**Screwdriving cell for a belt line**

**Who and why**
- Electronics assemblers and contract manufacturers fasten flat products by hand beside a moving line. They need a floor-standing automatic screwdriving machine, through which the products pass.
- Volume: 40 machines a year.

**Work**
- M3 pan-head screws, PH1 recess, 6 to 10 mm long, tightened to 0.5 N m. Torque and seating depth are checked on every screw.
- At least 30 screws a minute, two shifts a day.
- Pallets 400 to 420 mm wide, with edges at least 15 mm thick; up to 15 kg and 100 mm high with the product.
- Screw points anywhere across the width and over 430 mm of length; return to a taught point within 0.2 mm.
- Customers add cameras or gauges: allow 1 kg more on each head.

**Fit into the line**
- Neighbouring conveyors carry pallets 610 mm above the floor, ±10 mm, at 200 mm/s; match or exceed that speed.
- At most 1,550 mm along the line, 1,750 mm across it and 2,200 mm high, without supply lines.
- At most 650 kg, and movable by hand on a flat floor.
- Supply: 220 V single phase, 3 kW; air at 5 bar.

**Safety and surroundings**
- Nobody can reach moving axes while the machine runs.
- After a stop or loss of supply, nothing may drop.
- Indoor workshop. Dropped screws must not reach the electrics.

**How we build**
- We are a builder of assembly machines to order.
- No moulds or press tools for this machine; two fitters and one hoist put it together.

**Design reasoning**

## Two seconds a screw

Thirty screws a minute leave 2 s each. One head's cycle, with its longest trip to the feeder, is:

- X out and back: 2 × 485 mm / 600 mm/s = 1.6 s
- Z and driver, down and up: 2 × (70/400 + 45/200) = 0.8 s
- a 10 mm M3 screw: 20 turns at 3,000 rpm = 0.4 s
- picking, settling and acceleration: about 0.9 s

That makes 3.7 s. One head is too slow; two have 4 s each.

| Choice | Taken | Rejected, and why |
|---|---|---|
| Carrying the heads | A cantilever on each side, with its own Y axis | One bridge over the line: both heads always share one Y position and wait for each other |
| Feeders | One on each Y carriage | Fixed on the deck: the whole Y carriage goes back for every screw, up to 2 × 480/500 = 1.9 s, so 4.0 s and no reserve |
| Raising the pallet | Direct 63 mm air cylinder | Toggle: not needed, since the cylinder has almost four times the force |
| Bed of each axis | Extruded channel with milled seats | Milled from solid: most of the block becomes chips |

## Covering the pallet from both sides

The conveyor lies 74 mm left of the machine's middle. X therefore strokes 370 mm on the left and 502 mm on the right. Each bit reaches the conveyor's middle with only 1 to 2 mm left before its limit sensor. That keeps the beams short, with 4 mm between their ends.

Y gives 480 mm between limits. The gate's buffers stop the pallet 19 mm beyond the furthest bit position, so the leading 19 mm is out of reach.

The bits must stay 260 mm apart in X to clear the leads, and the two Y axes stay level while either bit is within 160 mm of the conveyor's middle. Near the middle the heads take turns, and a product with all its screws there runs slower. Whether 30 a minute must hold there too, the buyer must say.

## Six axes from two sections

Each axis has two size 15 rails, a 16 mm ball screw and a 400 W servo of 1.27 N m. Thrust is 1.27 × 2π × 0.9 / lead. Moving masses are estimates and include 1 kg of tooling.

| Axis | Needs | Has |
|---|---|---|
| Y, lead 10 | 48 kg stopped from 500 mm/s in 15 mm: 400 N | 718 N, peak three times that |
| X, lead 20 | 14 kg stopped from 600 mm/s in 6 mm: 420 N | 359 N, peak 1,077 N |
| Z, lead 10 | 6.3 kg held: 62 N | 718 N, and a 1.3 N m brake |
| Spindle | 0.5 N m | 0.64 N m |

Rotor and screw inertia come on top, out of the peak force. Peak motor torque is 3.8 N m; the couplings take 5.

At full reach the right head hangs 551 mm from its Y axis: 137 N × 0.551 m = 76 N m. Rails 150 mm apart turn that into about 500 N, against blocks rated at 11.4 kN.

The pedestal is a 150 × 80 × 4 tube behind a 10 mm plate. Its beam seat is milled square to the foot after welding, because welding pulls it out of square. Dowels locate the joints from deck to head.

## Pressing gently on an M3 screw

Vacuum holds the screw in a sleeve around the bit. A 16 mm cylinder with a 6 mm through rod has 173 mm² of area: 86 N at 5 bar, too much for a small screw. A regulator sets 4 bar. The thrust is then 69 N, plus 23 N of weight, less about 52 N of return springs and 9 N of nose springs: roughly 30 N.

The return springs hold the driver up without air, with about 33 N against 23 N. An extra 1 kg on the driver slide would use up that margin, so added tooling belongs on the head plate. A sensor on the cylinder measures depth; motor current gives torque.

## Stopping and lifting 15 kg

Two 50 mm belts run 380 mm apart. A 400 mm pallet against the left fence still laps the right belt by 18 mm. The 60 rpm drive moves belts on 70 mm rollers at π × 72 = 226 mm/s. At the gate the pallet brings ½ × 15 × 0.226² = 0.38 J, which two urethane buffers take.

The lift carries 147 N of pallet, about 88 N of its own weight and at most 172 N from both drivers: 407 N. The cylinder gives 1,558 N at 5 bar. It raises the pallet 5 mm off the belts, and a side cylinder clamps it against the fixed fence.

## What each piece is made of

At 40 machines a year, laser cutting, sawing and milling need no press tools. The narrow section serves four beds, 1.85 m a machine or 74 m a year, so one extrusion die is worth having.

| Pieces | Material | Process and what it asks |
|---|---|---|
| Posts, tubes, deck | S235 | Laser, bend, saw, weld; deck seats milled 1 mm deep |
| Panels, cabinet doors, hood | DC01, 1.5 mm | Laser and fold; inside radius of one thickness |
| Axis beds and covers | 6063-T6 | Extrude, saw; constant section, only seats milled |
| Carriages, housings, head pieces | 6061-T6 | Mill; bearing bores open from a face |
| Conveyor side plates | 6061-T6, 10 mm | Laser; small holes in a jig |
| Lift top | Phenolic, acetal | Mill, saw |
| Spindles, conveyor shaft and axles | C45 | Turn |
| Guard | 6063-T6, acrylic | Saw profile, laser panes |

Motors, drives, rails, ball screws, bearings, cylinders, feeders, valves and switchgear are bought.

## Leads that move, screws that fall

The leads pass the deck in eight closed grommets, cut open only for the leads, to hold back dropped screws. Foam rubber has yet to fill the gaps beside them. Those of the heads follow an energy chain beside Y, a duct on the pedestal and a second chain above X. At 4.5 mm thick they bend to 6 diameters in Y and 8 in X, which calls for high-flex leads. A tray under the deck carries the leads and tubes that go up through it. On the mounting plate, mains and signals have separate ducts.

The stop button and seven guard doors open a two-channel relay. It cuts servo and belt power and vents the air manifold. Brakes hold Z, springs hold the drivers, and check valves hold the lift and the stop gate, which would sink without one. A screw held by vacuum falls.

## Building and servicing

1. Weld and coat the cabinet; fit feet, castors, air and electrics.
2. Hoist on the deck, about 145 kg, with the lift and gate cylinders on it; then fit the lift's table, conveyor and clamp.
3. Build the axes on the bench; dowel on Y, pedestals, X, Z and heads.
4. Lay the leads, close the guard with the pendant's lead drawn through its front pane, set limits and teach points.

The mounting plate slides out at the front; a hatch in the left wall reaches the valves.

## Check against the brief

| Target | Verdict |
|---|---|
| 40 a year, no moulds or press tools | Met; the axes' beds and covers do need extrusion dies |
| Two fitters, one hoist | Met: the hoist lifts the deck, 145 kg; what rides on each Y axis, 48 kg in all, goes on in pieces |
| 0.5 N m, torque and depth checked | Met on motor rating, 0.64 N m; sensing to be tested |
| 30 screws a minute | To be tested; estimate 32 with both heads free and a pallet in place. Each change of pallet adds at least 430/226 = 1.9 s of belt travel; the buyer has yet to settle whether the 30 include it |
| Two shifts | To be tested; the return springs cycle with every screw |
| Pallets 400–420 mm, 15 kg, 100 mm high | Met: the clamp's stays sit 15 mm in from their outermost holes, so that its fence closes to 396 mm and not just to 411 mm; the front and rear openings clear 118 mm above the belts |
| Full width, 430 mm length | Length met, 480 mm, though not over the leading 19 mm. Width met only as drawn: both fences end at 631 mm, 1 mm below the thinnest raised pallet's top, 612 + 5 + 15 = 632 mm, and the sleeve passes over them. Whether the tolerances of lift, deck and fences stay within that 1 mm has to be worked out; if not, the fences must be lower. Fences that stood above the work would stop it 4 mm from the pallet's edges |
| Return within 0.2 mm | To be tested, at full reach |
| 1 kg of tooling | Met on the head plate: with it, stopping X takes 420 N of 1,077 N, and holding Z 62 N of 718 N |
| 610 ± 10 mm; 200 mm/s | Met: 612 mm, 226 mm/s |
| 1,550 × 1,750 × 2,200 mm | Met without the tunnels: about 1,367 × 1,565 × 1,990. With them the length is missed: 850 mm of reach, less the carriages' 158 mm in front and 122 mm behind, puts the tunnels' mouths 692 and 728 mm outside the bays, which makes 692 + 1,200 + 728 = 2,620 mm. The buyer must say whether tunnels over the neighbouring conveyors may pass the limit |
| 650 kg, movable | About 500 kg by estimate, to be weighed. Four castors of 200 kg carry that on a flat floor: with only three counted, as is usual, each has 500 / 3 = 167 kg. They suffice up to 3 × 200 = 600 kg |
| 220 V, 3 kW | To be tested; motors and 24 V supply total 3.15 kW if all run at full rating. The controller therefore lets no head run X or Y together with Z or its spindle: 4 × 400 + 350 W = 1.95 kW before losses |
| Air at 5 bar | Met: the lift has 1,558 N for 407 N, and the drivers run at 4 bar |
| No reach to moving axes | Missed: carriages come within 158 mm of the front bay, so a pane closes it under the crossbar, as at the rear, but each pane leaves an opening of 470 × 220 mm for the conveyor and its pallets. Tunnels switched like the doors, with floors between the belts, must cover both openings, over the neighbouring conveyors; their length has to be worked out to ISO 13857. The doors have catches but no locks: even a stop in 15 mm takes 2 × 15/500 = 0.06 s, in which a hand moves 1,600 × 0.06 = 96 mm (ISO 13855), and the X motors pass 47 mm inside the side doors' outer faces. Locks must keep all seven shut until the axes stand still |
| Nothing drops | Missed for a screw held by vacuum; heads, lift and gate are held, to be tested with air and power cut. The gate's moving parts weigh about 6 N, and the air that its check valve shuts in at 5 bar can carry 245 N. Magnetised bits, made longer to touch the screw's head, must hold the screws; their length and pull have to be found by trial, and they can't hold stainless ones |
| Screws kept from electrics | Missed: an M3 head is under 6 mm wide and fits through at least four of the eight grommets. The guard's seven leads, up to 5 mm thick, can shift to one end of their 18 × 15 mm cut-out; in two rows of three, with one over, they leave 18 − 2 × 5 = 8 mm. Those of the clamp and the right Y motor have room for four leads and hold three, which leaves over 6 mm. The belt drive's single 7 mm lead, pushed into a corner of its 12 × 12 mm cut-out, leaves 7.3 mm across the diagonal. Foam rubber must fill all eight cut-outs round the leads, to be tested with M3 screws |

The model below doesn't have the tunnels, the door locks, the magnetised bits and the grommets' foam rubber yet, and its release waits for them.

design.py (build123d, millimetres) builds the pieces and their assembly, and ends with product, the parts list, where each made piece names the folder of its shop programs. Part 1 of 7:

FILE: design.py
"""Inline twin-head screw fastening machine: two Y-X-Z cantilevers with vacuum screwdrivers over a twin-belt conveyor."""

import itertools
import math
from collections import defaultdict
from typing import NamedTuple

from build123d import *


# ---------------------------------------------------------------- sizes: the whole machine
WIDTH, DEPTH = 1500, 1200
SILL_Z, DECK_Z, EAVES_Z = 90, 510, 1628  # underside of the cabinet, top of the deck, top of the guard's posts
POST, POST_R = 60, 35  # corner posts of cabinet and guard
BAY_X, BAY_Y = WIDTH / 2 - POST, DEPTH / 2 - POST  # half the room between the posts
LINE_X = -74  # middle of the conveyor

# ---------------------------------------------------------------- sizes: screws
CLEAR = {3: 3.4, 4: 4.5, 5: 5.5, 6: 6.6, 8: 9, 10: 11}
SINK_D = {3: 6.5, 4: 8, 5: 9.5, 6: 11, 8: 14}
SINK = {3: 3.4, 4: 4.4, 5: 5.4, 6: 6.5, 8: 8.5}
PITCH = {3: 0.5, 4: 0.7, 5: 0.8, 6: 1, 8: 1.25, 10: 1.5, 12: 1.75, 16: 2}
CAP_HEAD = {3: 5.5, 4: 7, 5: 8.5, 6: 10, 8: 13}  # ISO 4762
BUTTON_HEAD = {3: (5.7, 1.65), 4: (7.6, 2.2), 5: (9.5, 2.75), 8: (14, 4.4)}  # ISO 7380
CSK_HEAD = 2.24  # ISO 10642, in diameters
KEY = {3: 2.5, 4: 3, 5: 4, 6: 5, 8: 6}
RIVET_NUT, RIVET_NECK = {4: (6, 9), 5: (7, 10), 6: (9, 11.5)}, 4.5  # hole and length as set; the thread begins under the neck
LEAD_IN, PRESS, JOURNAL_PRESS = 0.5, 0.02, 0.005  # chamfer at a seat, and by how much a bearing's seat and its journal are tight
PIN_D, PIN_L, PIN_OUT = 6, 12, 5  # ISO 2338 dowels, two at each joint from the deck to the head
LAND = 1  # depth to which a seat is milled into steel plate


# ---------------------------------------------------------------- sizes: air ports
class AirPort(NamedTuple):
    """A cylinder's port, and the elbow that screws into it."""
    d: float
    pitch: float
    deep: float
    inset: float  # from the end of a compact cylinder
    stud: float
    body: float


M5_PORT = AirPort(5, 0.8, 5, 6, 3.5, 9)
G18_PORT = AirPort(9.73, 0.907, 6, 7.5, 5, 13)  # ISO 228 G1/8, on lift and gate

# ---------------------------------------------------------------- sizes: cabinet
TUBE, TUBE_WALL, TUBE_R = 40, 3, 4
SKIN, PANEL_DEEP, PANEL_PLAY = 1.5, 20, 0.5
OPENING_Z = (SILL_Z + TUBE, DECK_Z - TUBE)
OPENING_H, OPENING_MID = OPENING_Z[1] - OPENING_Z[0], sum(OPENING_Z) / 2
DIVIDER_X = -295
POST_SHEET, CAP_T = 3, 6
FOOT_PLATE, FOOT_PLATE_T, FOOT_AT, FOOT_THREAD, FOOT_NUT_H = 150, 8, 25, 16, 14.8
CASTOR_AT, CASTOR_HOLES, CASTOR_H, WHEEL_D, WHEEL_W, CASTOR_TRAIL = (105, 95), (60, 42), 78, 63, 32, 20
BEARER_X, BEARER_SCREW_Y, BEARER_L = (-492, -250, 130, 492), (-525, 0, 525), DEPTH - 2 * (TUBE + TUBE_WALL)
DECK_T, DECK_PLAY = 12, 2
FLOOR_T, FLOOR_LAP = 2, 12
FLOOR_Z = OPENING_Z[0] + FLOOR_T
AIR_PANEL_W = BAY_X + DIVIDER_X - TUBE / 2
AIR_PANEL_X = AIR_PANEL_W / 2 - BAY_X
RECESS_W, RECESS_H, RECESS_DEEP, RECESS_AT = 282, 222, 76, (-493, 290)
RECESS_BACK = SKIN + RECESS_DEEP - DEPTH / 2
AIR_UNIT_AT, AIR_UNIT_OFF, AIR_BOWLS, AIR_SCREW_Z = (-494, 316), 32, (-28, 30), (32, -32)
AIR_OUT_X, AIR_SPARE_X, AIR_HOLE_D, AIR_VALVE_L, DRAIN_D = 74, -104, 20, 62, 15
DOOR_W, DOOR_H, DOOR_GAP, PIVOT_IN, PIVOT_D = 477, 334, 4, 10, 8
PIVOT_L = {"Lower": 5, "Upper": 6}  # the lower head keeps the door down; the upper sleeve takes up the opening's height
PIVOT_X = (DIVIDER_X + TUBE / 2 + DOOR_GAP + PIVOT_IN, BAY_X - DOOR_GAP - PIVOT_IN)
DOOR_OPEN = (114, 117)  # the doors' faces meet the divider and the post
CATCH_X, CATCH_HOLES, CATCH_IN = (155, 260), 34, 29
PULL_W, PULL_H, PULL_R, PULL_RIM, PULL_DEEP, DOOR_PULL_IN = 30, 86, 3, 4, 14, 43
FAN, FAN_HOLES, FAN_Y, VENT_SLOT, VENT_PITCH = 120, 105, -200, 6, 12
SWITCH_AT, SWITCH_HOLES = (-470, 330), 36
INLET_AT = (-610, 200)
HATCH_OPENING, HATCH_LAP, HATCH_SCREW_Y = (800, 240), 20, (-380, 0, 380)  # in the left wall, for the main switch, the gland and the valves
DOOR_STUD, STUD_L = (70, 70), 8  # earth stud, from the door's pivot edge and from its lower edge

# ---------------------------------------------------------------- sizes: control gear
MOUNT_W, MOUNT_D, MOUNT_T, MOUNT_AT, MOUNT_LIFT = 900, 520, 4, (220, -250), 10
MOUNT_Z = FLOOR_Z + MOUNT_LIFT + MOUNT_T
MOUNT_SCREWS = [(x, y) for x in (-438, 0, 438) for y in (-248, 248)]
BOARD_W, BOARD_D, BOARD_T, BOARD_R, BOARD_IN, BOARD_AT, BOARD_LIFT = 100, 60, 1.6, 3, 5, (-236, -170), 8
BOARD_HOLES = [(x * (BOARD_W / 2 - BOARD_IN), y * (BOARD_D / 2 - BOARD_IN)) for x in (-1, 1) for y in (-1, 1)]
BOARD_PLUGS = {"supply": (-30, 22), "signals": (6, 22), "valves": (-1, -22), "lamp": (27, -22)}
DIN_L, DIN_AT = 550, (115, -170)  # EN 60715 rail, 35 x 7.5
SHROUD, SHROUD_T = (560, 124, 125), 2
DUCT, DUCT_WALL, PANEL_DUCT_L, PANEL_DUCT_Y = 40, 2, 880, {"power": -66, "signal": -10}
TRAY_L, TRAY_W, TRAY_Y, TRAY_Z, TRAY_EAR = 1300, 100, -225, 380, 18  # it hangs under the deck's bearers
EARTH_STUDS, EARTH_LUG = [(425, y) for y in (-190, -155, -120)], (0, 14, 5)  # on the mounting plate: from the mains, to the cabinet, to the deck
FLOOR_EARTH, DECK_EARTH, DOOR_EARTHS = (695, -380), (645, -345), ((-280, -520), (695, -500))
MANIFOLD_AT, VALVES, VALVE_PITCH = (-372, -330), 7, 20
DUMP_AT, DUMP, SILENCER_D, SILENCER_L = (-560, -330), (60, 70, 110), 14, 30  # both exhaust under the floor
REGULATOR_AT, REGULATOR = ((-335, -450), (-290, -450)), (26, 44, 36)


class Gear(NamedTuple):
    """A boxed unit: on the mounting plate, with a fixing tab at front and back, or on the DIN rail."""
    width: float
    depth: float
    height: float
    places: list


SERVO_DRIVE = Gear(42, 140, 160, [(-40 + 62 * k, 140) for k in range(8)])
CONTROLLER = Gear(150, 110, 40, [(-180, 140)])
POWER_SUPPLY = Gear(115, 190, 30, [(-350, 125)])
MAINS_FILTER = Gear(55, 80, 45, [(-410, -160)])
BELT_DRIVE = Gear(75, 100, 34, [(-335, -160)])
GEARS = (SERVO_DRIVE, CONTROLLER, POWER_SUPPLY, MAINS_FILTER, BELT_DRIVE)
TAB, TAB_T = 12, 2
DIN_UNITS = {  # along the rail, from the mains to the 24 V side
    "Circuit breaker": Gear(36, 82, 76, [-232]), "Supply breaker": Gear(36, 82, 76, [-192]), "Contactor": Gear(45, 78, 92, [-146]),
    "Drive breaker": Gear(36, 82, 76, [-100, -60]), "Terminal row": Gear(140, 50, 46, [34]), "Fuse row": Gear(50, 72, 57, [135]),
    "Belt contactor": Gear(45, 78, 92, [188]), "Safety relay": Gear(22.5, 99, 114, [228])}

# ---------------------------------------------------------------- sizes: guard
BAR, CORE_D, SLOT, SLOT_LIP, SLOT_ROOM, SLOT_STEP, SLOT_DEEP = 30, 6.8, 8.2, 2.1, 16.5, 4.8, 9  # profile 30, slot 8
CORE_TAP, KEY_HOLE, PEG_D, PEG_L, PEG_PRESS = 24, 6.5, 7, 18, 0.06
DOWEL_D, DOWEL_L, DOWEL_IN = 8, 16, 12
CROSSBAR_Z = 845
POST_H = EAVES_Z - DECK_Z
FRONT_BAY_H, SIDE_BAY_H = EAVES_Z - CROSSBAR_Z - BAR / 2, POST_H - BAR
SILL_SCREW_Y = (-420, -140, 140, 420)
ROOF_BAR_Y, ROOF_TIE_X = 195, 380
ROOF_BAR_L, ROOF_TIE_L = WIDTH - 2 * BAR, 2 * ROOF_BAR_Y - BAR
ROOF_CORE = (17, 11)
GUSSET, GUSSET_W, GUSSET_T, GUSSET_HOLE = 30, 28, 4, 19  # they tie the end eaves to the roof, and so front to rear
CONNECTOR_D, CONNECTOR_IN = 22, 15
REAR_PANE_T, REAR_PANE_IN, TUNNEL_W, TUNNEL_H = 6, 8, 470, 220  # two panes close the front and rear bays round the conveyor and its load
LEAD_INSET, LEAD_Z, LEAD_CLIPS = BAR + 6, EAVES_Z - 6, {"left": (-300, 300), "right": (-300, 300), "rear": (-550, -200, 200, 550), "front": (200, 550)}
ROOF_PANE_T, ROOF_SCREW_X = 3, (-600, 0, 600)
ROOF_Z = EAVES_Z + BAR
LAMP_AT, LAMP_D, LAMP_PCD, LAMP_POST, LAMP_TIER, LAMP_RING = (-672, -522), 42, 56, 146, 49, 9
LAMP_BRACKET, LAMP_BRACKET_T, LAMP_PORT = [(36, 62), (24, 62), (24, 180), (32, 180)], 8, 12  # half its outline, from the machine's corner
LAMP_SPACER = (BAR - LAMP_BRACKET_T) / 2
LIGHT_Y, LIGHT_L = -100, 800
FRAME_W, FRAME_T, FRAME_ROOM, GROOVE_AT = 30, 20, ((2, 21), (6, 18)), 23  # door profile
PANE_T, PANE_PLAY, GUARD_GAP, CLEAT_L, PANE_PULL_IN = 4, 1, 3, 55, 70
HINGE_H, HINGE_LEAF, HINGE_R, HINGE_HOLE_Z, HINGE_DOOR_X, HINGE_OPEN = 46, 3, 4.5, 14, 13, 170
HINGE_POST_X = BAR / 2 + GUARD_GAP / 2
LATCH_DROP, LATCH_H, LATCH_X = 40, 44, 33


class Door(NamedTuple):
    width: float
    height: float
    hinge_z: float


END_DOOR = Door(BAY_X - BAR / 2 - 2 * GUARD_GAP, FRONT_BAY_H - 2 * GUARD_GAP, 276)
SIDE_DOOR = Door(BAY_Y - BAR / 2 - 2 * GUARD_GAP, SIDE_BAY_H - 2 * GUARD_GAP, 436)
CONSOLE_W, CONSOLE_H, CONSOLE_DEEP, CONSOLE_SCREW_Z = BAY_Y - BAR / 2, SIDE_BAY_H - 2, 28, (-420, 420)
CONSOLE_AT = (-(BAY_Y + BAR / 2) / 2, DECK_Z + BAR + SIDE_BAY_H / 2)
SCREEN_AT, SCREEN_PORT, VESA = (-230, 1298), 110, 100  # VESA 100
SCREEN_PLATE_Y, SCREEN_PLATE_H, SCREEN_PLATE_T = (-300, 30), 140, 6
BUTTON_Y, BUTTON_Z, BUTTON_HOLE = (-110, -170, -220), 1058, 22.5  # stop, start, reset
CONSOLE_PORT = (-400, 710)
PENDANT_Z, PENDANT_SCREWS, PENDANT_PORT, PENDANT_HOLE = 600, 16, (-650, 45), 8  # its lead passes the front pane


# ---------------------------------------------------------------- sizes: linear modules
class Section(NamedTuple):
    """What the modules of one width share. x runs from the motor's face along the screw, z up from the base."""
    width: float
    screw_z: float
    rail_y: float
    rib_y: float
    wall_z: float
    cover: tuple  # half its flat, half its width, underside of the flat, drop of its edges
    bead: tuple  # width and depth of the bead that stiffens each edge of the cover
    plate_z: float  # height of the end plates' sides
    ports: tuple  # heights of the screw ports
    carriage: float  # length
    notch: float  # by which the buffers enter the carriage's ends
    block_x: tuple
    wing_y: tuple
    wing_z: float
    wing_holes: tuple  # thread, y, the places along x
    pin_x: float


class Module(NamedTuple):
    section: Section
    length: float
    lead: float
    at: float  # the carriage's middle as drawn
    mounts: tuple  # thread, screw's length, y, the places along x
    sensor_z: float
    overrun: float  # from a limit sensor to its buffer: more than the axis needs to stop from full speed


WIDE = Section(220, 50, 75, 62, 68, (92, 106, 90, 3.5), (8, 2.5), 68, (9, 30), 300, 0, (-100, 100), (112, 126), 96, (6, 119, (-125, 0, 125)), 62.5)
NARROW = Section(114, 32, 35.5, 26, 51, (32, 46, 71, 6), (), 56, (7, 18.5), 140, 0, (-38, 38), (53, 70), 76, (5, 62, (-37.5, -12.5, 12.5, 37.5)), 62.5)
SHORT = NARROW._replace(carriage=62, notch=7, block_x=(0,), wing_holes=(5, 62, (-22, 22)), pin_x=0)  # one block on each rail, for the long X stroke
Y_MODULE = Module(WIDE, 920, 10, 270, (6, 16, 46, (100, 450, 660, 880)), 20, 15)  # the column stops 106 short of the rear crossbar (ISO 13854)
X_LEFT = Module(SHORT, 528, 20, 122, (5, 12, 12.5, (85, 280, 390)), 44, 6)
X_RIGHT = X_LEFT._replace(length=660, at=137)
Z_MODULE = Module(NARROW, 386, 10, 190, (5, 16, 12.5, (156, 280)), 44, 8)
MOTOR_PLATE_T, END_PLATE_T, BASE_FLOOR, BASE_WALL, SEAT_T, PORT_IN, COVER_T = 16, 12, 6, 4, 9, 7, 2
COVER_SCREW_Y = 18
SPARE_HOLES = (44, (9, 25, 55))  # beside the Y motor: y, and their heights
SERVO, SERVO_PILOT, SERVO_PCD, SERVO_FLANGE, SERVO_SHAFT, SERVO_SHAFT_L, ENCODER_L = 60, 50, 70, 7, 14, 30, 30  # 60 mm servo flange
SERVO_HOLE = SERVO_PCD / 2 * math.cos(math.radians(45))
SERVO_TORQUE = 1.27  # N m, rated; three times that at peak
Y_MOTOR_L, X_MOTOR_L, Z_MOTOR_L, SPINDLE_MOTOR_L = 120, 107, 135, 125
RAIL_W, RAIL_H, BLOCK_H, BLOCK_HOLES, RAIL_PITCH, RAIL_SINK = 15, 15, 28, 26, 60, 5.3  # size 15 guide
RAIL_START, RAIL_GAP, RAIL_END, DATUM_H = 70, 1, 8, 3  # the rails run from the bearing housing to the end plate, against a milled shoulder
MINI_H, MINI_BLOCK_H, MINI_HOLES, MINI_PITCH, MINI_SINK = 10, 16, (20, 25), 40, 4.5  # miniature size 15 guide
TABLE_UP, TABLE_T = 21, 10  # from the screw's axis to the carriage's underside
BALL_SCREW_D, JOURNAL_D, DRIVE_END_D, FLOAT_END_D = 16, 12, 10, 10
COUPLING_X, DRIVE_END_X, LOCK_THREAD_X, BEARING_X, SHOULDER_X = 13, 33, 48, 58, 74
LOCK_RELIEF_D, LOCK_RELIEF_W = 10.4, 1.5  # the lock nut's thread runs out under the first inner ring
NUT_D, NUT_L, NUT_FLANGE, NUT_FLANGE_T, NUT_FLATS, NUT_PCD = 28, 57, 48, 10, 40, 38  # DIN 69051 form B
NUT_HOLE = NUT_PCD / 2 * math.cos(math.radians(45))
HOLDER_L, HOLDER_W, HOLDER_DOWN, HOLDER_SCREW_X, HOLDER_SCREW_Y = 46, 36, 19, (25, 38), 13.5
ROUND_NUT_X, ROUND_NUT_L, KEYWAY, SHORT_HOLDER_L, SHORT_HOLDER_SCREW_X = -22, 45, (6, 2, 14), 49, (-6, 6)  # X's nut has no flange, and lies between the blocks
NOTCH_W, NOTCH_R, ACCESS_D = 20, 4.5, 10.5
FIXED_D, FLOAT_D = 28, 26  # 7001 pair and 6000
HOUSING_L, HOUSING_W, HOUSING_DOWN, HOUSING_UP, HOUSING_SCREW_Y, HOUSING_TAP = 20, 51, 26, 33, 19, 21
PAD_Y = (13, 26)  # the webs under the housing in the wide base
RETAINER, RETAINER_T, RETAINER_BORE, RETAINER_HOLES = (36, 40), 5, 23, (12.5, 13.5)
NIP = 0.2  # by which the thrust pair stands out of its housing, so that the retainer grips it
BUFFER_D, BUFFER_L, BUFFER_UP = 10, 10, TABLE_UP + TABLE_T / 2
COUPLING_D, COUPLING_L = 30, 34
SENSOR_L, SENSOR_W, SENSOR_T, SENSOR_PITCH = 28, 12, 7, 32

# ---------------------------------------------------------------- sizes: gantries
Y_X, Y_FRONT = 492, -420
Y_LAND = (WIDE.width + 8, Y_MODULE.length + 22, 11)  # width, length and corner radius of the seat in the deck
PLATE_W, PLATE_L, PLATE_T, PLATE_OUT, PLATE_Y = 310, 410, 12, 27, -205
Y_BASE_Z = DECK_Z - LAND
PLATE_X, PLATE_Z = Y_X + PLATE_OUT, Y_BASE_Z + WIDE.wing_z + PLATE_T
FLAG_L, FLAG_H, FLAG_Y, FLAG_HOLES = 60, 92, -333, 36
COLUMN_X, COLUMN_W, COLUMN_D, COLUMN_WALL, COLUMN_H = 486, 150, 80, 4, 375
BEAM_Y, BEAM_Z, BEAM_X = -103, 960, 596  # back, middle and motor end of the X modules
SHOE_W, SHOE_D, SHOE_T, SHOE_HOLES, SHOE_Y = 200, 110, 14, (180, 50), -58  # the screws stand clear of the weld
COLUMN_Z = PLATE_Z + SHOE_T
ARM_T, ARM_REACH, ARM_TAIL, ARM_TOP, ARM_LOW, STRUT_FOOT, STRUT_HEAD = 10, 310, 95, 380, 258, 131, 292
COLUMN_Y = BEAM_Y - LAND + ARM_T + COLUMN_D / 2
ARM_WINDOW, ARM_WINDOW_R = ((90, 250), (250, 250), (90, 156)), 10
COLUMN_DUCT_L, COLUMN_DUCT_UP, COLUMN_DUCT_Y = 180, 84, -17
HEAD_X = 411
CROSS_T, CROSS_PAST = 10, 45  # the cross plate sets the head inboard of its carriage, so that the bit reaches past the end of the beam
Z_BACK, Z_TOP = BEAM_Y - NARROW.wing_z - CROSS_T, 1178
HEAD_Y, HEAD_Z = Z_BACK - NARROW.wing_z, Z_TOP - Z_MODULE.at
FEEDER_X, FEEDER_L, FEEDER_W, FEEDER_Z, FEEDER_STEP, PICK_AT = 541, 266, 126, (14, 192), (59, 122), (130, 131)
CLIP_L, CLIP_T, CLIP_H, CLIP_DOWN_X, CLIP_SIDE_X, CLIP_SIDE_Z = 75, 14, 24, 29, 17, 19
EJECTOR_X, EJECTOR_HOLES = 44, 32


class Chain(NamedTuple):
    """An energy chain: the middle of its bend is the origin, and both runs go toward +x."""
    width: float
    thick: float
    height: float
    fixed: float  # length of the lower run
    moving: float  # length of the upper run
    pad: float  # height of the bracket on the moving end
    keeps: int  # the run that stays with the bend: -1 the lower, 1 the upper
    lap: float  # by which the other run slides into the bend's cheeks


CHAIN_PITCH, CHAIN_BAR, CHAIN_CHEEK, CHAIN_TONGUE, TONGUE_HOLES, CHAIN_PAD, PAD_HOLES = 20, 1.5, 3, 44, (22, 36), 32, (8, 24)
Y_CHAIN, Y_CHAIN_X, Y_CHAIN_BEND = Chain(50, 20, 76, 270, 330, 20 - LAND, -1, 27), 645, -432
X_CHAIN_BEND, X_CHAIN_Y, X_CHAIN_FOOT = (232, 176), (-142, -115.5), 76
X_CHAIN_OUT = 25  # the moving bracket sits outboard of the head, so that it stops short of the bend
X_CHAINS = [Chain(26, 16, 90, BEAM_X - X_CHAIN_FOOT - bend, HEAD_X + X_CHAIN_OUT + CHAIN_PAD / 2 - bend, 5, 1, 22) for bend in X_CHAIN_BEND]
X_CHAIN_Z = BEAM_Z + NARROW.width / 2 + X_CHAINS[0].height / 2
ANGLE_Z = X_CHAIN_Z + X_CHAINS[0].height / 2 + X_CHAINS[0].pad
ANGLE_W, ANGLE_T, ANGLE_LEG, ANGLE_REACH, ANGLE_HOLES = 2 * X_CHAIN_OUT + CHAIN_PAD, 4, 32, 85, 28
PORT_D, PORT_Y, CHAIN_PORT_Y, MOTOR_PORT_AT = 40, -48, -68, (590, -500)
GATE_PORT, BELT_PORT, CLAMP_PORT, GUARD_PORT = (-170, 250), (-74, 274), (250, -200), (-684, -492)
LEAD_SLIT, LOOM_SLIT, GUARD_SLIT = (12, 12), (31, 13), (18, 15)  # the grommets close round their leads; foam rubber has to fill the gaps, so that no dropped screw falls into the cabinet

# ---------------------------------------------------------------- sizes: screwdriving head, from the middle of the Z carriage's face
HEAD_W, HEAD_T, HEAD_SPAN, HEAD_R = 140, 10, (-104, 112), 6
HEAD_HOLE_Z = [-37.5 + 25 * k for k in range(6)]
BIT_X, BIT_Y, BIT_D, BIT_L, BIT_FLAT = -15, -65, 4, 145, 0.5  # 4 mm round shank with a flat
AT_FEEDER = [HEAD_X + side * BIT_X - FEEDER_X + PICK_AT[0] for side in (-1, 1)]  # the X travel that brings each bit over its feeder
AT_MIDDLE = [HEAD_X + side * (BIT_X - LINE_X) for side in (-1, 1)]  # and over the middle of the lift
BITS_APART = 260  # least distance between the bits, which clears the right head's leads
OVER_WORK = {word: x - BITS_APART / 2 for word, x in zip(("left", "right"), AT_MIDDLE)}  # both bits over the pallet, side by side
HEAD_RAIL_HOLES, HEAD_RAIL_Z, SLIDE_BLOCK_Z, DRIVER_STROKE = 5, 10, (15, 65), 50
SLIDE_X, SLIDE_Z, SLIDE_T = (-57, 46), (-58, 85), 8
SLIDE_BACK = -HEAD_T - MINI_BLOCK_H
SLIDE_FACE = SLIDE_BACK - SLIDE_T
BELL_H, BELL_TOP, BELL_BORE, BELL_EAR, BELL_EAR_T, BELL_SCREW_X, BELL_SCREW_Z, BELL_WINDOW = 45, -13, 40, 84, 10, 36, (11, 34), (36, 28)
QUILL_W, QUILL_T, QUILL_SPIGOT, QUILL_BORE, SPINDLE_D = 80, 16, 3, 22, 8
QUILL_Z = BELL_TOP - BELL_H - QUILL_T
SPINDLE_L, CHUCK_D, CHUCK_L, CHUCK_DEEP, CHUCK_SCREW = 29, 12, 16, 13, 8
FLOAT_X, FLOAT_PIN_D, FLOAT_PIN_L, FLOAT = 33, 6, 30, 10
NOSE_W, NOSE_D, NOSE_T, NOSE_BOSS, NOSE_BOSS_H, NOSE_PORT = 84, 20, 8, 22, 22, 8
SPRING_L, SPRING_D, SPRING_WIRE = FLOAT_PIN_L - NOSE_T, 8, 0.6
BIT_BUSH_D, BIT_BUSH_L, NOSE_RECESS = 7, 6, FLOAT - SPRING_L + CHUCK_L
SLEEVE_D, SLEEVE_BORE, SLEEVE_L, SLEEVE_THREAD, SLEEVE_IN, MOUTH_D, MOUTH_DEEP = 8, 5, 108, 16, 8, 6, 2.5  # for M3 pan heads
RAM_X, RAM_Y, RAM_D, RAM_L, RAM_CAP, RAM_NOSE, RAM_NUT_H = 33, -44, 17.3, 106, 12, 16, 6  # ISO 6432 nose, M16 x 1.5
BRACKET_W, BRACKET_L, BRACKET_T, BRACKET_HOLES = 30, 60, 10, 18
LUG_W, LUG_D, LUG_Z, LUG_HOLES = 24, 20, (14, 32), 15
PUSH_ROD_D, PUSH_ROD_L = 10, 60
RETURN_X, RETURN_Z, RETURN_D, RETURN_WIRE = 26, (-52, 104), 14, 1.2  # two springs behind the slide hold it up without air
ANCHOR_D, ANCHOR_L, ANCHOR_STUD = 6, 15, 7
RETURN_L = RETURN_Z[1] - RETURN_Z[0] - ANCHOR_D
REED, REED_L, GAUGE_L = (6, 5), 30, 64  # the sensors on the cylinders: section, length of a two-point one, and of one that measures the stroke

# ---------------------------------------------------------------- sizes: conveyor, lift, gate and side clamp; heights from the deck
GAUGE, BELT_W, BELT_T, TRACK_W = 380, 50, 2, 54
ROLLER_D, ROLLER_W, ROLLER_Z, IDLER_Y, DRIVE_Y = 70, 52, 65, -690, 590
CHEEK_T, CHEEK_Y, CHEEK_LOW, OUTER_TOP, INNER_TOP = 10, (-730, 632), 10, 108, 99
BED_T, BED_Y = 16, (-650, 550)
BED_SCREW_Y, BED_SCREW_Z = [BED_Y[0] + 20 + 145 * k for k in range(9)], ROLLER_Z + (ROLLER_D - BED_T) / 2
STAND_Y, STAND_W, STAND_OUT, STAND_H, STAND_HOLES, STAND_SCREW_Z = (-470, -230, 460), 44, 98, 24, (78, 13), 17
AXLE_D, AXLE_SHOULDER, IDLER_BORE, IDLER_SEAT, TAKE_UP = 12, 16, 28, 8, 20
SHAFT_D, SHAFT_PLAY, SHAFT_FLAT, SHAFT_FLAT_L, FLANGE_HOLES, TIE_D, TIE_Y = 15, 0.04, 1, 16, 53, 16, 365
BED_PLATE_W, BED_PLATE_Y, BED_PLATE_T, BED_PLATE_HOLES = 88, (310, 640), 10, ((-28, 28), (330, 410))
GEARBOX_HOLES, HUB_D, HUB_L, HUB_SCREW_X, HOOD_TOP, HOOD_SCREW_Y = (42, 54), 25, 134, 60, 98, (450, 520)  # inside the hood
INSERT_L, INSERT_SCREW = 20, 16.5
EYE_Y, EYE_Z = 130, (55, 75)
LIFT_Y, LIFT_W, LIFT_L, LIFT_REST, LIFT_TABLE_T, LIFT_TOP_T, LIFT_STROKE = -140, 200, 480, 33, 10, 10, 25
RISER_W, RISER_H, STRIP_T, LIFT_SCREW_X, LIFT_SCREW_Y = 54, 29, 8, 73, 220
GUIDE_X, GUIDE_Y, GUIDE_D, GUIDE_L, BUSH_D, BUSH_PCD = 74, 196, 16, 108, 28, 38
BUSH_HOLE = BUSH_PCD / 2 * math.cos(math.radians(45))
JACK, JACK_L, JACK_HOLES, JACK_NOSE, JACK_STEM_D = 75.5, 74, 56.5, 8, 20  # ISO 21287, 63 bore
STEM_STUD = (10, 16, 7.8, 3)  # thread, its length, diameter and width of the relief
CHECK_L = 20  # the pilot end of the valves that keep lift and gate up when the air is let off
GATE_Y, GATE_STROKE, GATE_H, GATE_PORTS, GATE_BAR = 170, 25, 78, (12, 44), (200, 16, 14)
GATE_BODY, GATE_PLATE, GATE_HOLES, GATE_GUIDE_X, GATE_GUIDE_D, GATE_SCREW_X = (93, 42, 62), (91, 38, 10), (78, 26), 32, 16, 22  # guided cylinder, 25 bore
GATE_BUFFER_X = 60
FENCE_L, FENCE_Y, FENCE_T, FENCE_Z, STATION_Y, STAY_T, STAY_R = 570, 100, CHEEK_T, (OUTER_TOP + 1, 121), (-110, 50, 210), 12, 2  # the thinnest raised pallet's top is at 122
FENCE_RAMP, FENCE_RAMP_ANGLE = 4, 30  # leads the pallet in
FENCE_HOLE_Z, STAY_SCREW_Z = sum(FENCE_Z) / 2, (52, 76)
LEFT_STAY = [(0, 40), (0, FENCE_Z[1]), (-22, FENCE_Z[1]), (-22, 40)]
CLAMP_STROKE, CLAMP_RAM, CLAMP_RAM_L, CLAMP_RAM_HOLES, CLAMP_RAM_Z = 50, 39.5, 89, 26, 52  # ISO 21287, 25 bore
RIGHT_STAY, RIGHT_STAY_HOLES = [(12, 109), (129, 109), (129, 131), (12, FENCE_Z[1])], (87, 117)
SADDLE_HOLES = (72, 87, 102, 117, 132)  # the stays go 15 further in or out: the clamp holds pallets from 382 to 430 wide, and both belts carry those from 394
SADDLE_X, SADDLE_Y, SADDLE_T, SADDLE_BLOCK_X = (57, 172), (-135, 235), 10, 132
PIER_X, PIER_Y, PIER_W, PIER_H, PIER_SINK, PIER_HOLES, CLAMP_RAIL_X, CLAMP_RAIL_HOLES = (12, 172), (-30, 130), 24, 83, 12, (57, 137), 97, 4
SADDLE_Z = PIER_H + MINI_BLOCK_H
DROP_X, DROP_T, DROP_W, DROP_LOW, DROP_HOLES = CLAMP_RAM_L + 6 + CLAMP_STROKE, 12, 44, 36, 28
CLAMP_X = LINE_X + (GAUGE + TRACK_W) / 2 + CHEEK_T  # outer face of the right track

# ---------------------------------------------------------------- features
LEFT, RIGHT, FRONT, BACK, DOWN, UP = (-1, 0, 0), (1, 0, 0), (0, -1, 0), (0, 1, 0), (0, 0, -1), (0, 0, 1)
BASE = (Align.CENTER, Align.CENTER, Align.MIN)
ORIGIN = [(0, 0, 0)]


def span(size, middle=0):
    return middle - size / 2, middle + size / 2


def both(offset):
    return -offset, offset


def grid(*axes):
    """Every point with one of the given x, y and z."""
    return list(itertools.product(*(a if isinstance(a, (tuple, list)) else [a] for a in axes)))


def row(count, pitch, middle=0):
    return [middle + (k - (count - 1) / 2) * pitch for k in range(count)]


def toward(point, way):
    """A place at the point whose z runs the given way."""
    return Plane(origin=point, z_dir=way).location


def block(x, y, z, mode=Mode.ADD):
    """A box between two limits on each axis."""
    with Locations(tuple(sum(limits) / 2 for limits in (x, y, z))):
        Box(*(abs(b - a) for a, b in (x, y, z)), mode=mode)


def pocket(x, y, z):
    block(x, y, z, Mode.SUBTRACT)


def boss(points, way, d, length, mode=Mode.ADD):
    with Locations(*[toward(p, way) for p in points]):
        Cylinder(d / 2, length, align=BASE, mode=mode)


def holes(points, way, d, depth):
    """Holes from the points, the given way. One of a thread's major diameter is tapped."""
    boss(points, way, d, depth, Mode.SUBTRACT)


def sunk_holes(points, way, thread, depth, sink=None):
    """Counterbored clearance holes for cap screws."""
    holes(points, way, CLEAR[thread], depth)
    holes(points, way, SINK_D[thread], sink or SINK[thread])


def countersunk_holes(points, way, thread, depth):
    holes(points, way, CLEAR[thread], depth)
    with Locations(*[toward(p, way) for p in points]):
        Cone(CSK_HEAD * thread / 2, 0, CSK_HEAD * thread / 2, align=BASE, mode=Mode.SUBTRACT)


def pin_holes(points, way, depth):
    """Reamed H7 for dowels."""
    holes(points, way, PIN_D, depth)


def seat(point, way, d, depth):
    """A fitting bore with its lead-in."""
    holes([point], way, d, depth)
    with Locations(toward(point, way)):
        Cone(d / 2 + LEAD_IN, d / 2, LEAD_IN, align=BASE, mode=Mode.SUBTRACT)


def outline(points, plane=Plane.XY, radius=0):
    with BuildSketch(plane) as shape:
        with BuildLine():
            Polyline(*points, close=True)
        make_face()
        if radius:
            fillet(shape.vertices(), radius)
    return shape.sketch


def rounded(width, height, radius, plane=Plane.XY, at=(0, 0)):
    with BuildSketch(plane) as shape:
        with Locations(at):
            RectangleRounded(width, height, radius)
    return shape.sketch


def turned(profile, mode=Mode.ADD):
    """A body of revolution about z, from (radius, z) points."""
    revolve(outline(profile, Plane.XZ), Axis.Z, mode=mode)


def mirrored(half):
    """The whole outline from its right half."""
    return [*half, *((-x, y) for x, y in reversed(half))]


def channel(plane, width, depth, sheet):
    """The section of a sheet bent to a U, with an inside radius of one thickness."""
    with BuildSketch(plane) as shape:
        with Locations((0, depth)):
            RectangleRounded(width, 2 * depth, 2 * sheet)
            RectangleRounded(width - 2 * sheet, 2 * (depth - sheet), sheet, mode=Mode.SUBTRACT)
        with Locations((0, 2 * depth)):
            Rectangle(2 * width, 2 * depth, mode=Mode.SUBTRACT)
    return shape.sketch


def tray(width, height, depth, sheet=SKIN):
    """A sheet with its face on z = 0 and four flanges folded up."""
    extrude(channel(Plane.XZ, width, depth, sheet), amount=height / 2 - 2 * sheet, both=True)
    extrude(channel(Plane.YZ, height, depth, sheet), amount=width / 2 - 2 * sheet, both=True)


def tube(length, width=TUBE, height=TUBE, wall=TUBE_WALL, radius=TUBE_R):
    """A rectangular tube along x."""
    extrude(rounded(width, height, radius, Plane.YZ), amount=length / 2, both=True)
    extrude(rounded(width - 2 * wall, height - 2 * wall, radius - wall, Plane.YZ), amount=length / 2, both=True, mode=Mode.SUBTRACT)


# ---------------------------------------------------------------- standard parts
def make_cap_screw(d, length):
    r = CAP_HEAD[d] / 2
    with BuildPart() as screw:
        turned([(0, -length), (0.38 * d, -length), (d / 2, 0.12 * d - length), (d / 2, 0), (r, 0), (r, 0.9 * d), (0.9 * r, d), (0, d)])
        with BuildSketch(Plane.XY.offset(d)):
            RegularPolygon(KEY[d] / 2, 6, major_radius=False)
        extrude(amount=-0.55 * d, mode=Mode.SUBTRACT)
    return screw.part


def make_button_screw(d, length):
    r, h = BUTTON_HEAD[d][0] / 2, BUTTON_HEAD[d][1]
    with BuildPart() as screw:
        turned([(0, -length), (0.38 * d, -length), (d / 2, 0.12 * d - length), (d / 2, 0), (r, 0), (r, 0.15 * h), (0.85 * r, 0.55 * h), (0.45 * r, h), (0, h)])
        with BuildSketch(Plane.XY.offset(h)):
            RegularPolygon(0.3 * d, 6, major_radius=False)
        extrude(amount=-0.6 * h, mode=Mode.SUBTRACT)
    return screw.part


def make_countersunk_screw(d, length):
    r = CSK_HEAD * d / 2
    with BuildPart() as screw:
        turned([(0, -length), (0.38 * d, -length), (d / 2, 0.12 * d - length), (d / 2, d / 2 - r), (r, 0), (0, 0)])
        with BuildSketch():
            RegularPolygon(d / 3, 6, major_radius=False)
        extrude(amount=-0.4 * d, mode=Mode.SUBTRACT)
    return screw.part


def make_set_screw(d, length):
    with BuildPart() as screw:
        turned([(0, -length), (0.38 * d, -length), (d / 2, 0.12 * d - length), (d / 2, 0), (0, 0)])
        with BuildSketch():
            RegularPolygon(d / 4, 6, major_radius=False)
        extrude(amount=-0.45 * d, mode=Mode.SUBTRACT)
    return screw.part


def make_shoulder_screw(length, thread_length):
    """Shoulder 6, thread M5; the shoulder's end is on z = 0."""
    with BuildPart() as screw:
        turned([(0, -thread_length), (2.5, -thread_length), (2.5, 0), (2.97, 0), (2.97, length), (5, length), (5, length + 4.5), (0, length + 4.5)])
        with BuildSketch(Plane.XY.offset(length + 4.5)):
            RegularPolygon(1.5, 6, major_radius=False)
        extrude(amount=-2.5, mode=Mode.SUBTRACT)
    return screw.part


def make_nut(d, flats, height):
    with BuildPart() as nut:
        with BuildSketch():
            RegularPolygon(flats / 2, 6, major_radius=False)
            Circle(d / 2, mode=Mode.SUBTRACT)
        extrude(amount=height)
    return nut.part


def make_rivet_nut(d):
    """As set, flush with the sheet's face on z = 0."""
    hole, length = RIVET_NUT[d]
    with BuildPart() as nut:
        boss(ORIGIN, DOWN, hole, length)
        holes(ORIGIN, DOWN, d, length)
        holes(ORIGIN, DOWN, d + 0.6, RIVET_NECK)
    return nut.part


def make_ring(bore, outside, height):
    """Washers, spacers and the rings of bearings."""
    with BuildPart() as ring:
        boss(ORIGIN, UP, outside, height)
        holes(ORIGIN, UP, bore, height)
    return ring.part


def make_circlip():
    """DIN 471, 10 x 1."""
    with BuildPart() as clip:
        boss(ORIGIN, UP, 13.2, 1)
        block(both(4), (4, 8), (0, 1))
        holes(ORIGIN, UP, 9.6, 1)
        pocket(both(0.6), (0, 8), (0, 1))
        holes(grid(both(2.2), 6.4, 0), UP, 1.5, 1)
    return clip.part


def make_dowel(d, length):
    with BuildPart() as dowel:
        boss(ORIGIN, UP, d, length)
        chamfer(dowel.edges().filter_by(GeomType.CIRCLE), LEAD_IN)
    return dowel.part


def make_slot_nut():
    """Hammer nut M5; the profile's face is z = 0 and its slot runs along x."""
    with BuildPart() as nut:
        extrude(outline(mirrored([(6.2, -6.3), (8, -4.5), (8, -SLOT_LIP), (3.9, -SLOT_LIP), (3.9, -0.5)]), Plane.YZ), amount=3.9, both=True)
        holes(ORIGIN, DOWN, 5, SLOT_DEEP)
    return nut.part


def make_grommet(hole, sheet, slit=None):
    """The sheet lies between z = 0 and its thickness. slit: what is cut out of a closed one's membrane."""
    with BuildPart() as grommet:
        r = hole / 2
        turned([(r - 2, -2), (r + 2, -2), (r + 2, 0), (r, 0), (r, sheet), (r + 3, sheet), (r + 3, sheet + 2), (r - 2, sheet + 2)])
        if slit:
            boss(ORIGIN, DOWN, hole, 2)
            extrude(rounded(*slit, 3), amount=-2, mode=Mode.SUBTRACT)
    return grommet.part


def make_elbow(needle=0, port=M5_PORT):
    """Push-in elbow, its thread toward -z and a 4 mm tube toward +x. With a needle it is a speed controller."""
    with BuildPart() as elbow:
        boss(ORIGIN, DOWN, port.d, port.stud)
        boss(ORIGIN, UP, port.body, 16)
        boss([(0, 0, 10)], RIGHT, 9, 18)
        if needle:
            boss([(0, 0, 16)], UP, 5, needle)
        holes([(18, 0, 10)], LEFT, 4.1, 12)
        holes([(6, 0, 10)], LEFT, 2.5, 7.5)
        holes([(0, 0, -port.stud)], UP, 2.5, port.stud + 10.5)
    return elbow.part


def make_rail(m):
    """Size 15 profile rail along x, as it lies in its module; its underside is z = 0."""
    start, end = rail_ends(m)
    with BuildPart() as rail:
        extrude(Pos(start, 0, 0) * rail_section(RAIL_W / 2, 5.5, RAIL_H, 0), amount=end - start, dir=RIGHT)
        holes(grid(rail_holes(m), 0, RAIL_H), DOWN, 4.5, RAIL_H)
        holes(grid(rail_holes(m), 0, RAIL_H), DOWN, 7.5, RAIL_SINK)
    return rail.part


def make_rail_block():
    with BuildPart() as carriage:
        block(span(39.4), span(34), (4.3, BLOCK_H))
        block(span(61.4), span(33), (4.3, BLOCK_H - 1.2))  # end caps with their wipers
        extrude(rail_section(7.5, 5.5, RAIL_H, 0.15), amount=31, both=True, mode=Mode.SUBTRACT)
        holes(grid(span(BLOCK_HOLES), span(BLOCK_HOLES), BLOCK_H), DOWN, 4, 5)
    return carriage.part


def make_mini_rail(count):
    with BuildPart() as rail:
        extrude(rail_section(7.5, 6.3, MINI_H, 0), amount=(count - 1) * MINI_PITCH / 2 + 6, both=True)
        holes(grid(row(count, MINI_PITCH), 0, MINI_H), DOWN, 3.5, MINI_H)
        holes(grid(row(count, MINI_PITCH), 0, MINI_H), DOWN, 6, MINI_SINK)
    return rail.part


def make_mini_block():
    with BuildPart() as carriage:
        block(span(26.7), span(32), (4, MINI_BLOCK_H))
        block(span(42.1), span(31), (4, MINI_BLOCK_H - 0.6))
        extrude(rail_section(7.5, 6.3, MINI_H, 0.1), amount=22, both=True, mode=Mode.SUBTRACT)
        holes(grid(span(MINI_HOLES[0]), span(MINI_HOLES[1]), MINI_BLOCK_H), DOWN, 3, 4)
    return carriage.part


def rail_section(half, waist, height, play):
    w, n, h = half + play, waist + play, height
    return outline(mirrored([(w, 0), (w, 0.45 * h), (n, 0.58 * h), (n, 0.68 * h), (w, 0.8 * h), (w, h + play)]), Plane.YZ)


def servo_section(z, size):
    """The motor's square, fluted at the corners for its screws."""
    with BuildSketch(Plane.XY.offset(z)) as shape:
        Rectangle(size, size)
        with GridLocations(2 * SERVO_HOLE + 10, 2 * SERVO_HOLE + 10, 2, 2):
            RectangleRounded(20, 20, 5, mode=Mode.SUBTRACT)
    return shape.sketch


def encoder_cap(length):
    extrude(servo_section(-length, SERVO - 2), amount=ENCODER_L)
    block((SERVO / 2 - 1, SERVO / 2 + 8), both(13), (4 - length, ENCODER_L - 4 - length))  # keyed socket for power, brake and encoder
    for side in (-1, 1):
        holes(grid(both(16), side * (SERVO / 2 - 1), ENCODER_L - 4 - length), (0, -side, 0), 4.5, 1)  # the cap's sunk screws


def make_servo_case(length, with_cap=False):
    """The mounting face is z = 0; the shaft points to +z and the socket to +x."""
    with BuildPart() as case:
        extrude(rounded(SERVO, SERVO, 4), amount=-SERVO_FLANGE)
        extrude(servo_section(-SERVO_FLANGE, SERVO - 3), amount=SERVO_FLANGE + ENCODER_L - length)
        boss(ORIGIN, UP, SERVO_PILOT - 0.02, 3)
        if with_cap:
            encoder_cap(length)
        holes(grid(both(SERVO_HOLE), both(SERVO_HOLE), 0), DOWN, CLEAR[5], SERVO_FLANGE)
        holes([(0, 0, 3)], DOWN, SERVO_SHAFT + 0.1, 20)
        holes([(0, 0, -14)], DOWN, 34.6, 56)  # the stator's bore
    return case.part


def make_encoder_cap(length):
    with BuildPart() as cap:
        encoder_cap(length)
    return cap.part


def make_servo_rotor():
    with BuildPart() as rotor:
        r = SERVO_SHAFT / 2
        turned([(0, SERVO_SHAFT_L), (r - 0.5, SERVO_SHAFT_L), (r, SERVO_SHAFT_L - 0.5), (r, -14.1), (17, -14.1), (17, -69.9), (0, -69.9)])
    return rotor.part


def make_coupling(bore, motor_side):
    """Clamp coupling: the motor's shaft enters at z = 0."""
    with BuildPart() as coupling:
        r, mid = COUPLING_D / 2, COUPLING_L / 2
        turned([(SERVO_SHAFT / 2, 0), (r, 0), (r, mid - 5), (r - 2, mid - 5), (r - 2, mid + 5), (r, mid + 5), (r, COUPLING_L),
                (bore / 2, COUPLING_L), (bore / 2, motor_side), (SERVO_SHAFT / 2, motor_side)])
        for z in ((0, mid - 6), (mid + 6, COUPLING_L)):
            pocket((0, r), span(1), z)  # slits
        holes(grid(11, r, (6, COUPLING_L - 6)), FRONT, 5.5, 11)  # the clamping screws' heads lie here
    return coupling.part


def make_sensor():
    """Reflective proximity sensor; its back is z = 0. Y takes the kind that looks forward, X and Z the kind that looks sideways"""
    with BuildPart() as sensor:
        block(span(SENSOR_L), span(SENSOR_W), (0, SENSOR_T))
        holes(ORIGIN, UP, CLEAR[3], SENSOR_T)
    return sensor.part


def make_end_buffer():
    with BuildPart() as buffer:
        boss(ORIGIN, UP, BUFFER_D, BUFFER_L)
        boss(ORIGIN, DOWN, 4, 8)
    return buffer.part


def make_duct(length, slit=12):
    """Slotted wiring duct along x, its floor on z = 0."""
    with BuildPart() as duct:
        block(span(length), span(DUCT), (0, DUCT))
        pocket(span(length), span(DUCT - 2 * DUCT_WALL), (DUCT_WALL, DUCT - DUCT_WALL))
        pocket(span(length), span(slit), (DUCT_WALL, DUCT))
        with Locations(*grid(row(int(length // 25), 25), 0, DUCT / 2)):
            Box(10, DUCT, DUCT - 12, mode=Mode.SUBTRACT)
        holes(grid(duct_holes(length), 0, 0), UP, CLEAR[5], DUCT_WALL)
    return duct.part


def duct_holes(length):
    return span(length - 50)


def chain_run(chain, side, start):
    """The straight links of the lower (-1) or upper (1) run, with their end bracket."""
    r, inside, end = chain.height / 2, chain.width - 2 * CHAIN_CHEEK, chain.moving if side > 0 else chain.fixed
    middle = side * (r - chain.thick / 2)
    block((start, end), span(chain.width), span(chain.thick, middle))
    pocket((start, end), span(inside), span(chain.thick - 2 * CHAIN_BAR, middle))
    with Locations(*grid(list(range(start + CHAIN_PITCH // 2, int(end) - CHAIN_PAD - 5, CHAIN_PITCH)), 0, middle)):
        Box(CHAIN_PITCH / 2, inside, chain.thick, mode=Mode.SUBTRACT)  # between the links' cross bars
    if side > 0:
        block((end - CHAIN_PAD, end), span(chain.width), (r, r + chain.pad))
        holes(pad_points(chain), DOWN, 4, chain.pad + CHAIN_BAR)
    else:
        block((end, end + CHAIN_TONGUE), span(inside), (-r, CHAIN_BAR - r))
        holes(tongue_points(chain), DOWN, CLEAR[4], CHAIN_BAR)


def pad_points(chain):
    return grid([chain.moving - x for x in PAD_HOLES], 0, chain.height / 2 + chain.pad)


def tongue_points(chain):
    return grid([chain.fixed + x for x in TONGUE_HOLES], 0, CHAIN_BAR - chain.height / 2)


def make_chain_bend(chain):
    r, inside = chain.height / 2, chain.width - 2 * CHAIN_CHEEK
    with BuildPart() as links:
        for width, skin, mode in ((chain.width, 0, Mode.ADD), (inside, CHAIN_BAR, Mode.SUBTRACT)):
            with BuildSketch(Plane.XZ):
                Circle(r - skin)
                Circle(r - chain.thick + skin, mode=Mode.SUBTRACT)
                Rectangle(r, 2 * r, align=(Align.MIN, Align.CENTER), mode=Mode.SUBTRACT)
            extrude(amount=width / 2, both=True, mode=mode)
        with Locations(*[Rot(0, -angle, 0) * Pos(0, 0, r - chain.thick / 2) for angle in range(18, 180, 36)]):
            Box(CHAIN_PITCH / 2, inside, chain.thick + 2, mode=Mode.SUBTRACT)
        chain_run(chain, chain.keeps, 0)
        for y in both(chain.width / 2 - 0.7):
            block((0, chain.lap + 1), span(1.4, y), span(chain.thick, -chain.keeps * (r - chain.thick / 2)))
    return links.part


def make_chain_run(chain):
    with BuildPart() as links:
        chain_run(chain, -chain.keeps, chain.lap)
        for y in both(chain.width / 2):
            pocket((0, 2 * chain.lap + 2), span(3.2, y), span(chain.height))
    return links.part


def cylinder_ports(size, length, port):
    return grid(0, -size / 2, (port.inset, length - port.inset))


def make_compact_cylinder(size, length, bore, rod, pitch, thread, port):
    """ISO 21287 body; its rear face is z = 0 and its ports face -y."""
    with BuildPart() as body:
        extrude(rounded(size, size, 4), amount=length)
        holes([(0, 0, 12)], UP, bore, length - 24)
        holes([(0, 0, length)], DOWN, rod + 0.1, 12)
        holes(grid(span(pitch), span(pitch), 0), UP, thread, 2 * thread + 2)
        holes(grid(span(pitch), span(pitch), length), DOWN, thread, 2 * thread + 2)
        holes(cylinder_ports(size, length, port), BACK, port.d, port.deep)
    return body.part


def make_compact_piston(length, bore, rod, stroke, nose, thread):
    """Drawn fully in."""
    with BuildPart() as piston:
        boss([(0, 0, 12)], UP, bore - 0.1, length - 24 - stroke)
        boss([(0, 0, 12)], UP, rod, length + nose - 12)
        holes([(0, 0, length + nose)], DOWN, thread, 2 * thread)
    return piston.part


def make_cylinder_sensor():
    """Lies along its cylinder, with its back on y = 0."""
    with BuildPart() as sensor:
        block(span(REED[0]), (-REED[1], 0), span(REED_L))
    return sensor.part


# ---------------------------------------------------------------- linear modules
def table_z(s):
    return s.screw_z + TABLE_UP


def seat_z(s):
    return table_z(s) - BLOCK_H


def port_points(s, x):
    return grid(x, both(s.width / 2 - PORT_IN), s.ports)


def rail_ends(m):
    return RAIL_START, m.length - END_PLATE_T - RAIL_GAP

def rail_holes(m):
    start, end = rail_ends(m)
    return row(int((end - start - 2 * RAIL_END) // RAIL_PITCH) + 1, RAIL_PITCH, (start + end) / 2)


def block_holes(s, z):
    return [(x + dx, y + dy, z) for x in s.block_x for y in both(s.rail_y) for dx, dy in grid(span(BLOCK_HOLES), span(BLOCK_HOLES))]


def travel(m):
    """From the carriage's drawn place to the buffers."""
    half = m.section.carriage / 2 - m.section.notch
    return [BEARING_X + HOUSING_L + BUFFER_L + half - m.at, m.length - END_PLATE_T - BUFFER_L - half - m.at]


def sensor_places(m):
    """Limit, home and limit. The flag trips those of Y, and the carriage's wing those of X and Z."""
    near, far = span(FLAG_L, FLAG_Y - Y_FRONT) if m is Y_MODULE else span(m.section.carriage, m.at)
    first = near + travel(m)[0] + m.overrun
    return first, first + SENSOR_PITCH, far + travel(m)[1] - m.overrun


def mount_points(m, z):
    _, _, y, along = m.mounts
    return grid(along, both(y), z)


def base_pins(m):
    along = m.mounts[-1]
    return grid((along[0], along[-1]), 0, 0)


def wing_pins(s, z):
    return grid(s.pin_x, both(s.wing_holes[1]), z)


def housing_points(z):
    return grid(BEARING_X + HOUSING_L / 2, both(HOUSING_SCREW_Y), z)


def base_section(s):
    """A channel with two hollow ribs for the rails."""
    w, top, pad, datum = s.width / 2, seat_z(s), s.screw_z - HOUSING_DOWN, s.rail_y + RAIL_W / 2
    middle = [(PAD_Y[1], BASE_FLOOR), (PAD_Y[1], pad)] if pad > BASE_FLOOR else []
    with BuildSketch(Plane.YZ) as shape:
        Polygon(*mirrored([(w, 0), (w, s.wall_z), (w - BASE_WALL, s.wall_z), (w - BASE_WALL, top + DATUM_H), (datum, top + DATUM_H), (datum, top),
                           (s.rib_y, top), (s.rib_y, BASE_FLOOR), *middle]), align=None)
        room = (s.rib_y + BASE_WALL, w - 2 * PORT_IN)
        with Locations(*grid(both(sum(room) / 2), (BASE_WALL + top - SEAT_T) / 2)):
            Rectangle(room[1] - room[0], top - SEAT_T - BASE_WALL, mode=Mode.SUBTRACT)
        if middle:
            with Locations((0, pad / 2)):
                Rectangle(2 * PAD_Y[0], pad - 2 * BASE_FLOOR, mode=Mode.SUBTRACT)
        with Locations(*grid(both(w - PORT_IN), s.ports)):
            Circle(2.1, mode=Mode.SUBTRACT)
    return shape.sketch


def module_base(m):
    s, ends = m.section, (MOTOR_PLATE_T, m.length - END_PLATE_T)
    pad = s.screw_z - HOUSING_DOWN
    extrude(Pos(ends[0], 0, 0) * base_section(s), amount=ends[1] - ends[0], dir=RIGHT)
    holes(port_points(s, ends[0]), RIGHT, 5, 16)
    holes(port_points(s, ends[1]), LEFT, 5, 16)
    holes(grid(rail_holes(m), both(s.rail_y), seat_z(s)), DOWN, 4, SEAT_T)
    countersunk_holes(housing_points(0), UP, 6, pad)
    pin_holes([(BEARING_X + HOUSING_L / 2, 0, pad)], DOWN, BASE_FLOOR)
    holes(mount_points(m, BASE_FLOOR), DOWN, CLEAR[m.mounts[0]], BASE_FLOOR)
    pin_holes(base_pins(m), UP, BASE_FLOOR)


def sensor_holes(m, side):
    s = m.section
    holes(grid(sensor_places(m), side * s.width / 2, m.sensor_z), (0, -side, 0), 3, BASE_WALL if m.sensor_z > seat_z(s) else 8)


def make_y_base():
    with BuildPart() as base:
        module_base(Y_MODULE)
        for side in (-1, 1):
            sensor_holes(Y_MODULE, side)
    return base.part


def chain_foot_holes(side, chain_y):
    z = BEAM_Y - chain_y
    holes(grid([X_CHAIN_FOOT - x for x in TONGUE_HOLES], side * NARROW.width / 2, z), (0, -side, 0), 4, BASE_WALL if z > seat_z(NARROW) else 8)


def make_left_x_base():
    with BuildPart() as base:
        module_base(X_LEFT)
        sensor_holes(X_LEFT, -1)
        chain_foot_holes(1, X_CHAIN_Y[0])
    return base.part


def make_right_x_base():
    with BuildPart() as base:
        module_base(X_RIGHT)
        sensor_holes(X_RIGHT, 1)
        chain_foot_holes(-1, X_CHAIN_Y[1])
    return base.part


def chain_angle_points():
    """Where the chain's angle is screwed to the back of the Z module, in its coordinates."""
    return grid(Z_TOP - ANGLE_Z - ANGLE_LEG + 10, span(ANGLE_HOLES), 0)


def make_z_base():
    with BuildPart() as base:
        module_base(Z_MODULE)
        sensor_holes(Z_MODULE, -1)
        holes(grid(span(EJECTOR_HOLES, EJECTOR_X), -NARROW.width / 2, Z_MODULE.sensor_z - 4), BACK, 3, BASE_WALL)
        holes(chain_angle_points(), UP, 4, BASE_FLOOR)
    return base.part


def cover_section(s):
    flat, half, z, drop = s.cover
    edge = [(half - x, z - drop - s.bead[1]) for x in (0, s.bead[0])] if s.bead else [(half, z - drop)]
    return outline(mirrored([(flat, z + COVER_T), (half, z - drop + COVER_T), *edge, (flat, z)]), Plane.YZ)


def cover_points(m, z):
    return grid((MOTOR_PLATE_T / 2, m.length - END_PLATE_T / 2), both(COVER_SCREW_Y), z)


def module_cover(m):
    with BuildPart() as cover:
        extrude(cover_section(m.section), amount=m.length, dir=RIGHT)
        holes(cover_points(m, m.section.cover[2] + COVER_T), DOWN, CLEAR[4], COVER_T)
    return cover.part


def make_y_cover():
    return module_cover(Y_MODULE)


def make_left_x_cover():
    return module_cover(X_LEFT)


def make_right_x_cover():
    return module_cover(X_RIGHT)


def make_z_cover():
    return module_cover(Z_MODULE)


def closing_plate(s, thickness):
    """The outline of both end plates, from x = 0, with the cover's threads."""
    flat, _, z, _ = s.cover
    w = s.width / 2
    extrude(outline(mirrored([(w, 0), (w, s.plate_z), (flat, z)]), Plane.YZ), amount=thickness, dir=RIGHT)
    holes(grid(thickness / 2, both(COVER_SCREW_Y), z), DOWN, 4, 10)


def motor_plate(s):
    closing_plate(s, MOTOR_PLATE_T)
    seat((0, 0, s.screw_z), RIGHT, SERVO_PILOT, MOTOR_PLATE_T)
    holes(grid(0, both(SERVO_HOLE), span(2 * SERVO_HOLE, s.screw_z)), RIGHT, 5, MOTOR_PLATE_T)
    sunk_holes(port_points(s, 0), RIGHT, 5, MOTOR_PLATE_T)


def make_wide_motor_plate():
    with BuildPart() as plate:
        motor_plate(WIDE)
        sunk_holes(grid(0, both(SPARE_HOLES[0]), SPARE_HOLES[1]), RIGHT, 5, MOTOR_PLATE_T)
    return plate.part


def make_narrow_motor_plate():
    with BuildPart() as plate:
        motor_plate(NARROW)
    return plate.part


def end_plate(s):
    with BuildPart() as plate:
        closing_plate(s, END_PLATE_T)
        seat((END_PLATE_T, 0, s.screw_z), LEFT, FLOAT_D, END_PLATE_T)  # H7: the bearing slides as the screw warms
        holes([(0, 0, s.screw_z + BUFFER_UP)], RIGHT, 4, END_PLATE_T)
        sunk_holes(port_points(s, END_PLATE_T), LEFT, 5, END_PLATE_T)
    return plate.part


def make_wide_end_plate():
    return end_plate(WIDE)


def make_narrow_end_plate():
    return end_plate(NARROW)


def holder_points(s, z):
    return grid(SHORT_HOLDER_SCREW_X if s is SHORT else [NUT_FLANGE_T / 2 + x for x in HOLDER_SCREW_X], both(HOLDER_SCREW_Y), z)


def carriage(s):
    """A table that runs under the cover, with a wing on each side of it. Its underside is z = 0."""
    (inner, outer), top = s.wing_y, s.wing_z - table_z(s)
    thread, hole_y, hole_x = s.wing_holes
    block(span(s.carriage), both(outer), (0, top))
    pocket(span(s.carriage), both(inner), (TABLE_T, top))
    holes(grid(hole_x, both(hole_y), top), DOWN, thread, 3 * thread)
    pin_holes(wing_pins(s, top), DOWN, top)
    sunk_holes(block_holes(s, TABLE_T), DOWN, 4, TABLE_T)
    sunk_holes(holder_points(s, TABLE_T), DOWN, 5, TABLE_T)


def make_wide_carriage():
    with BuildPart() as table:
        carriage(WIDE)
    return table.part
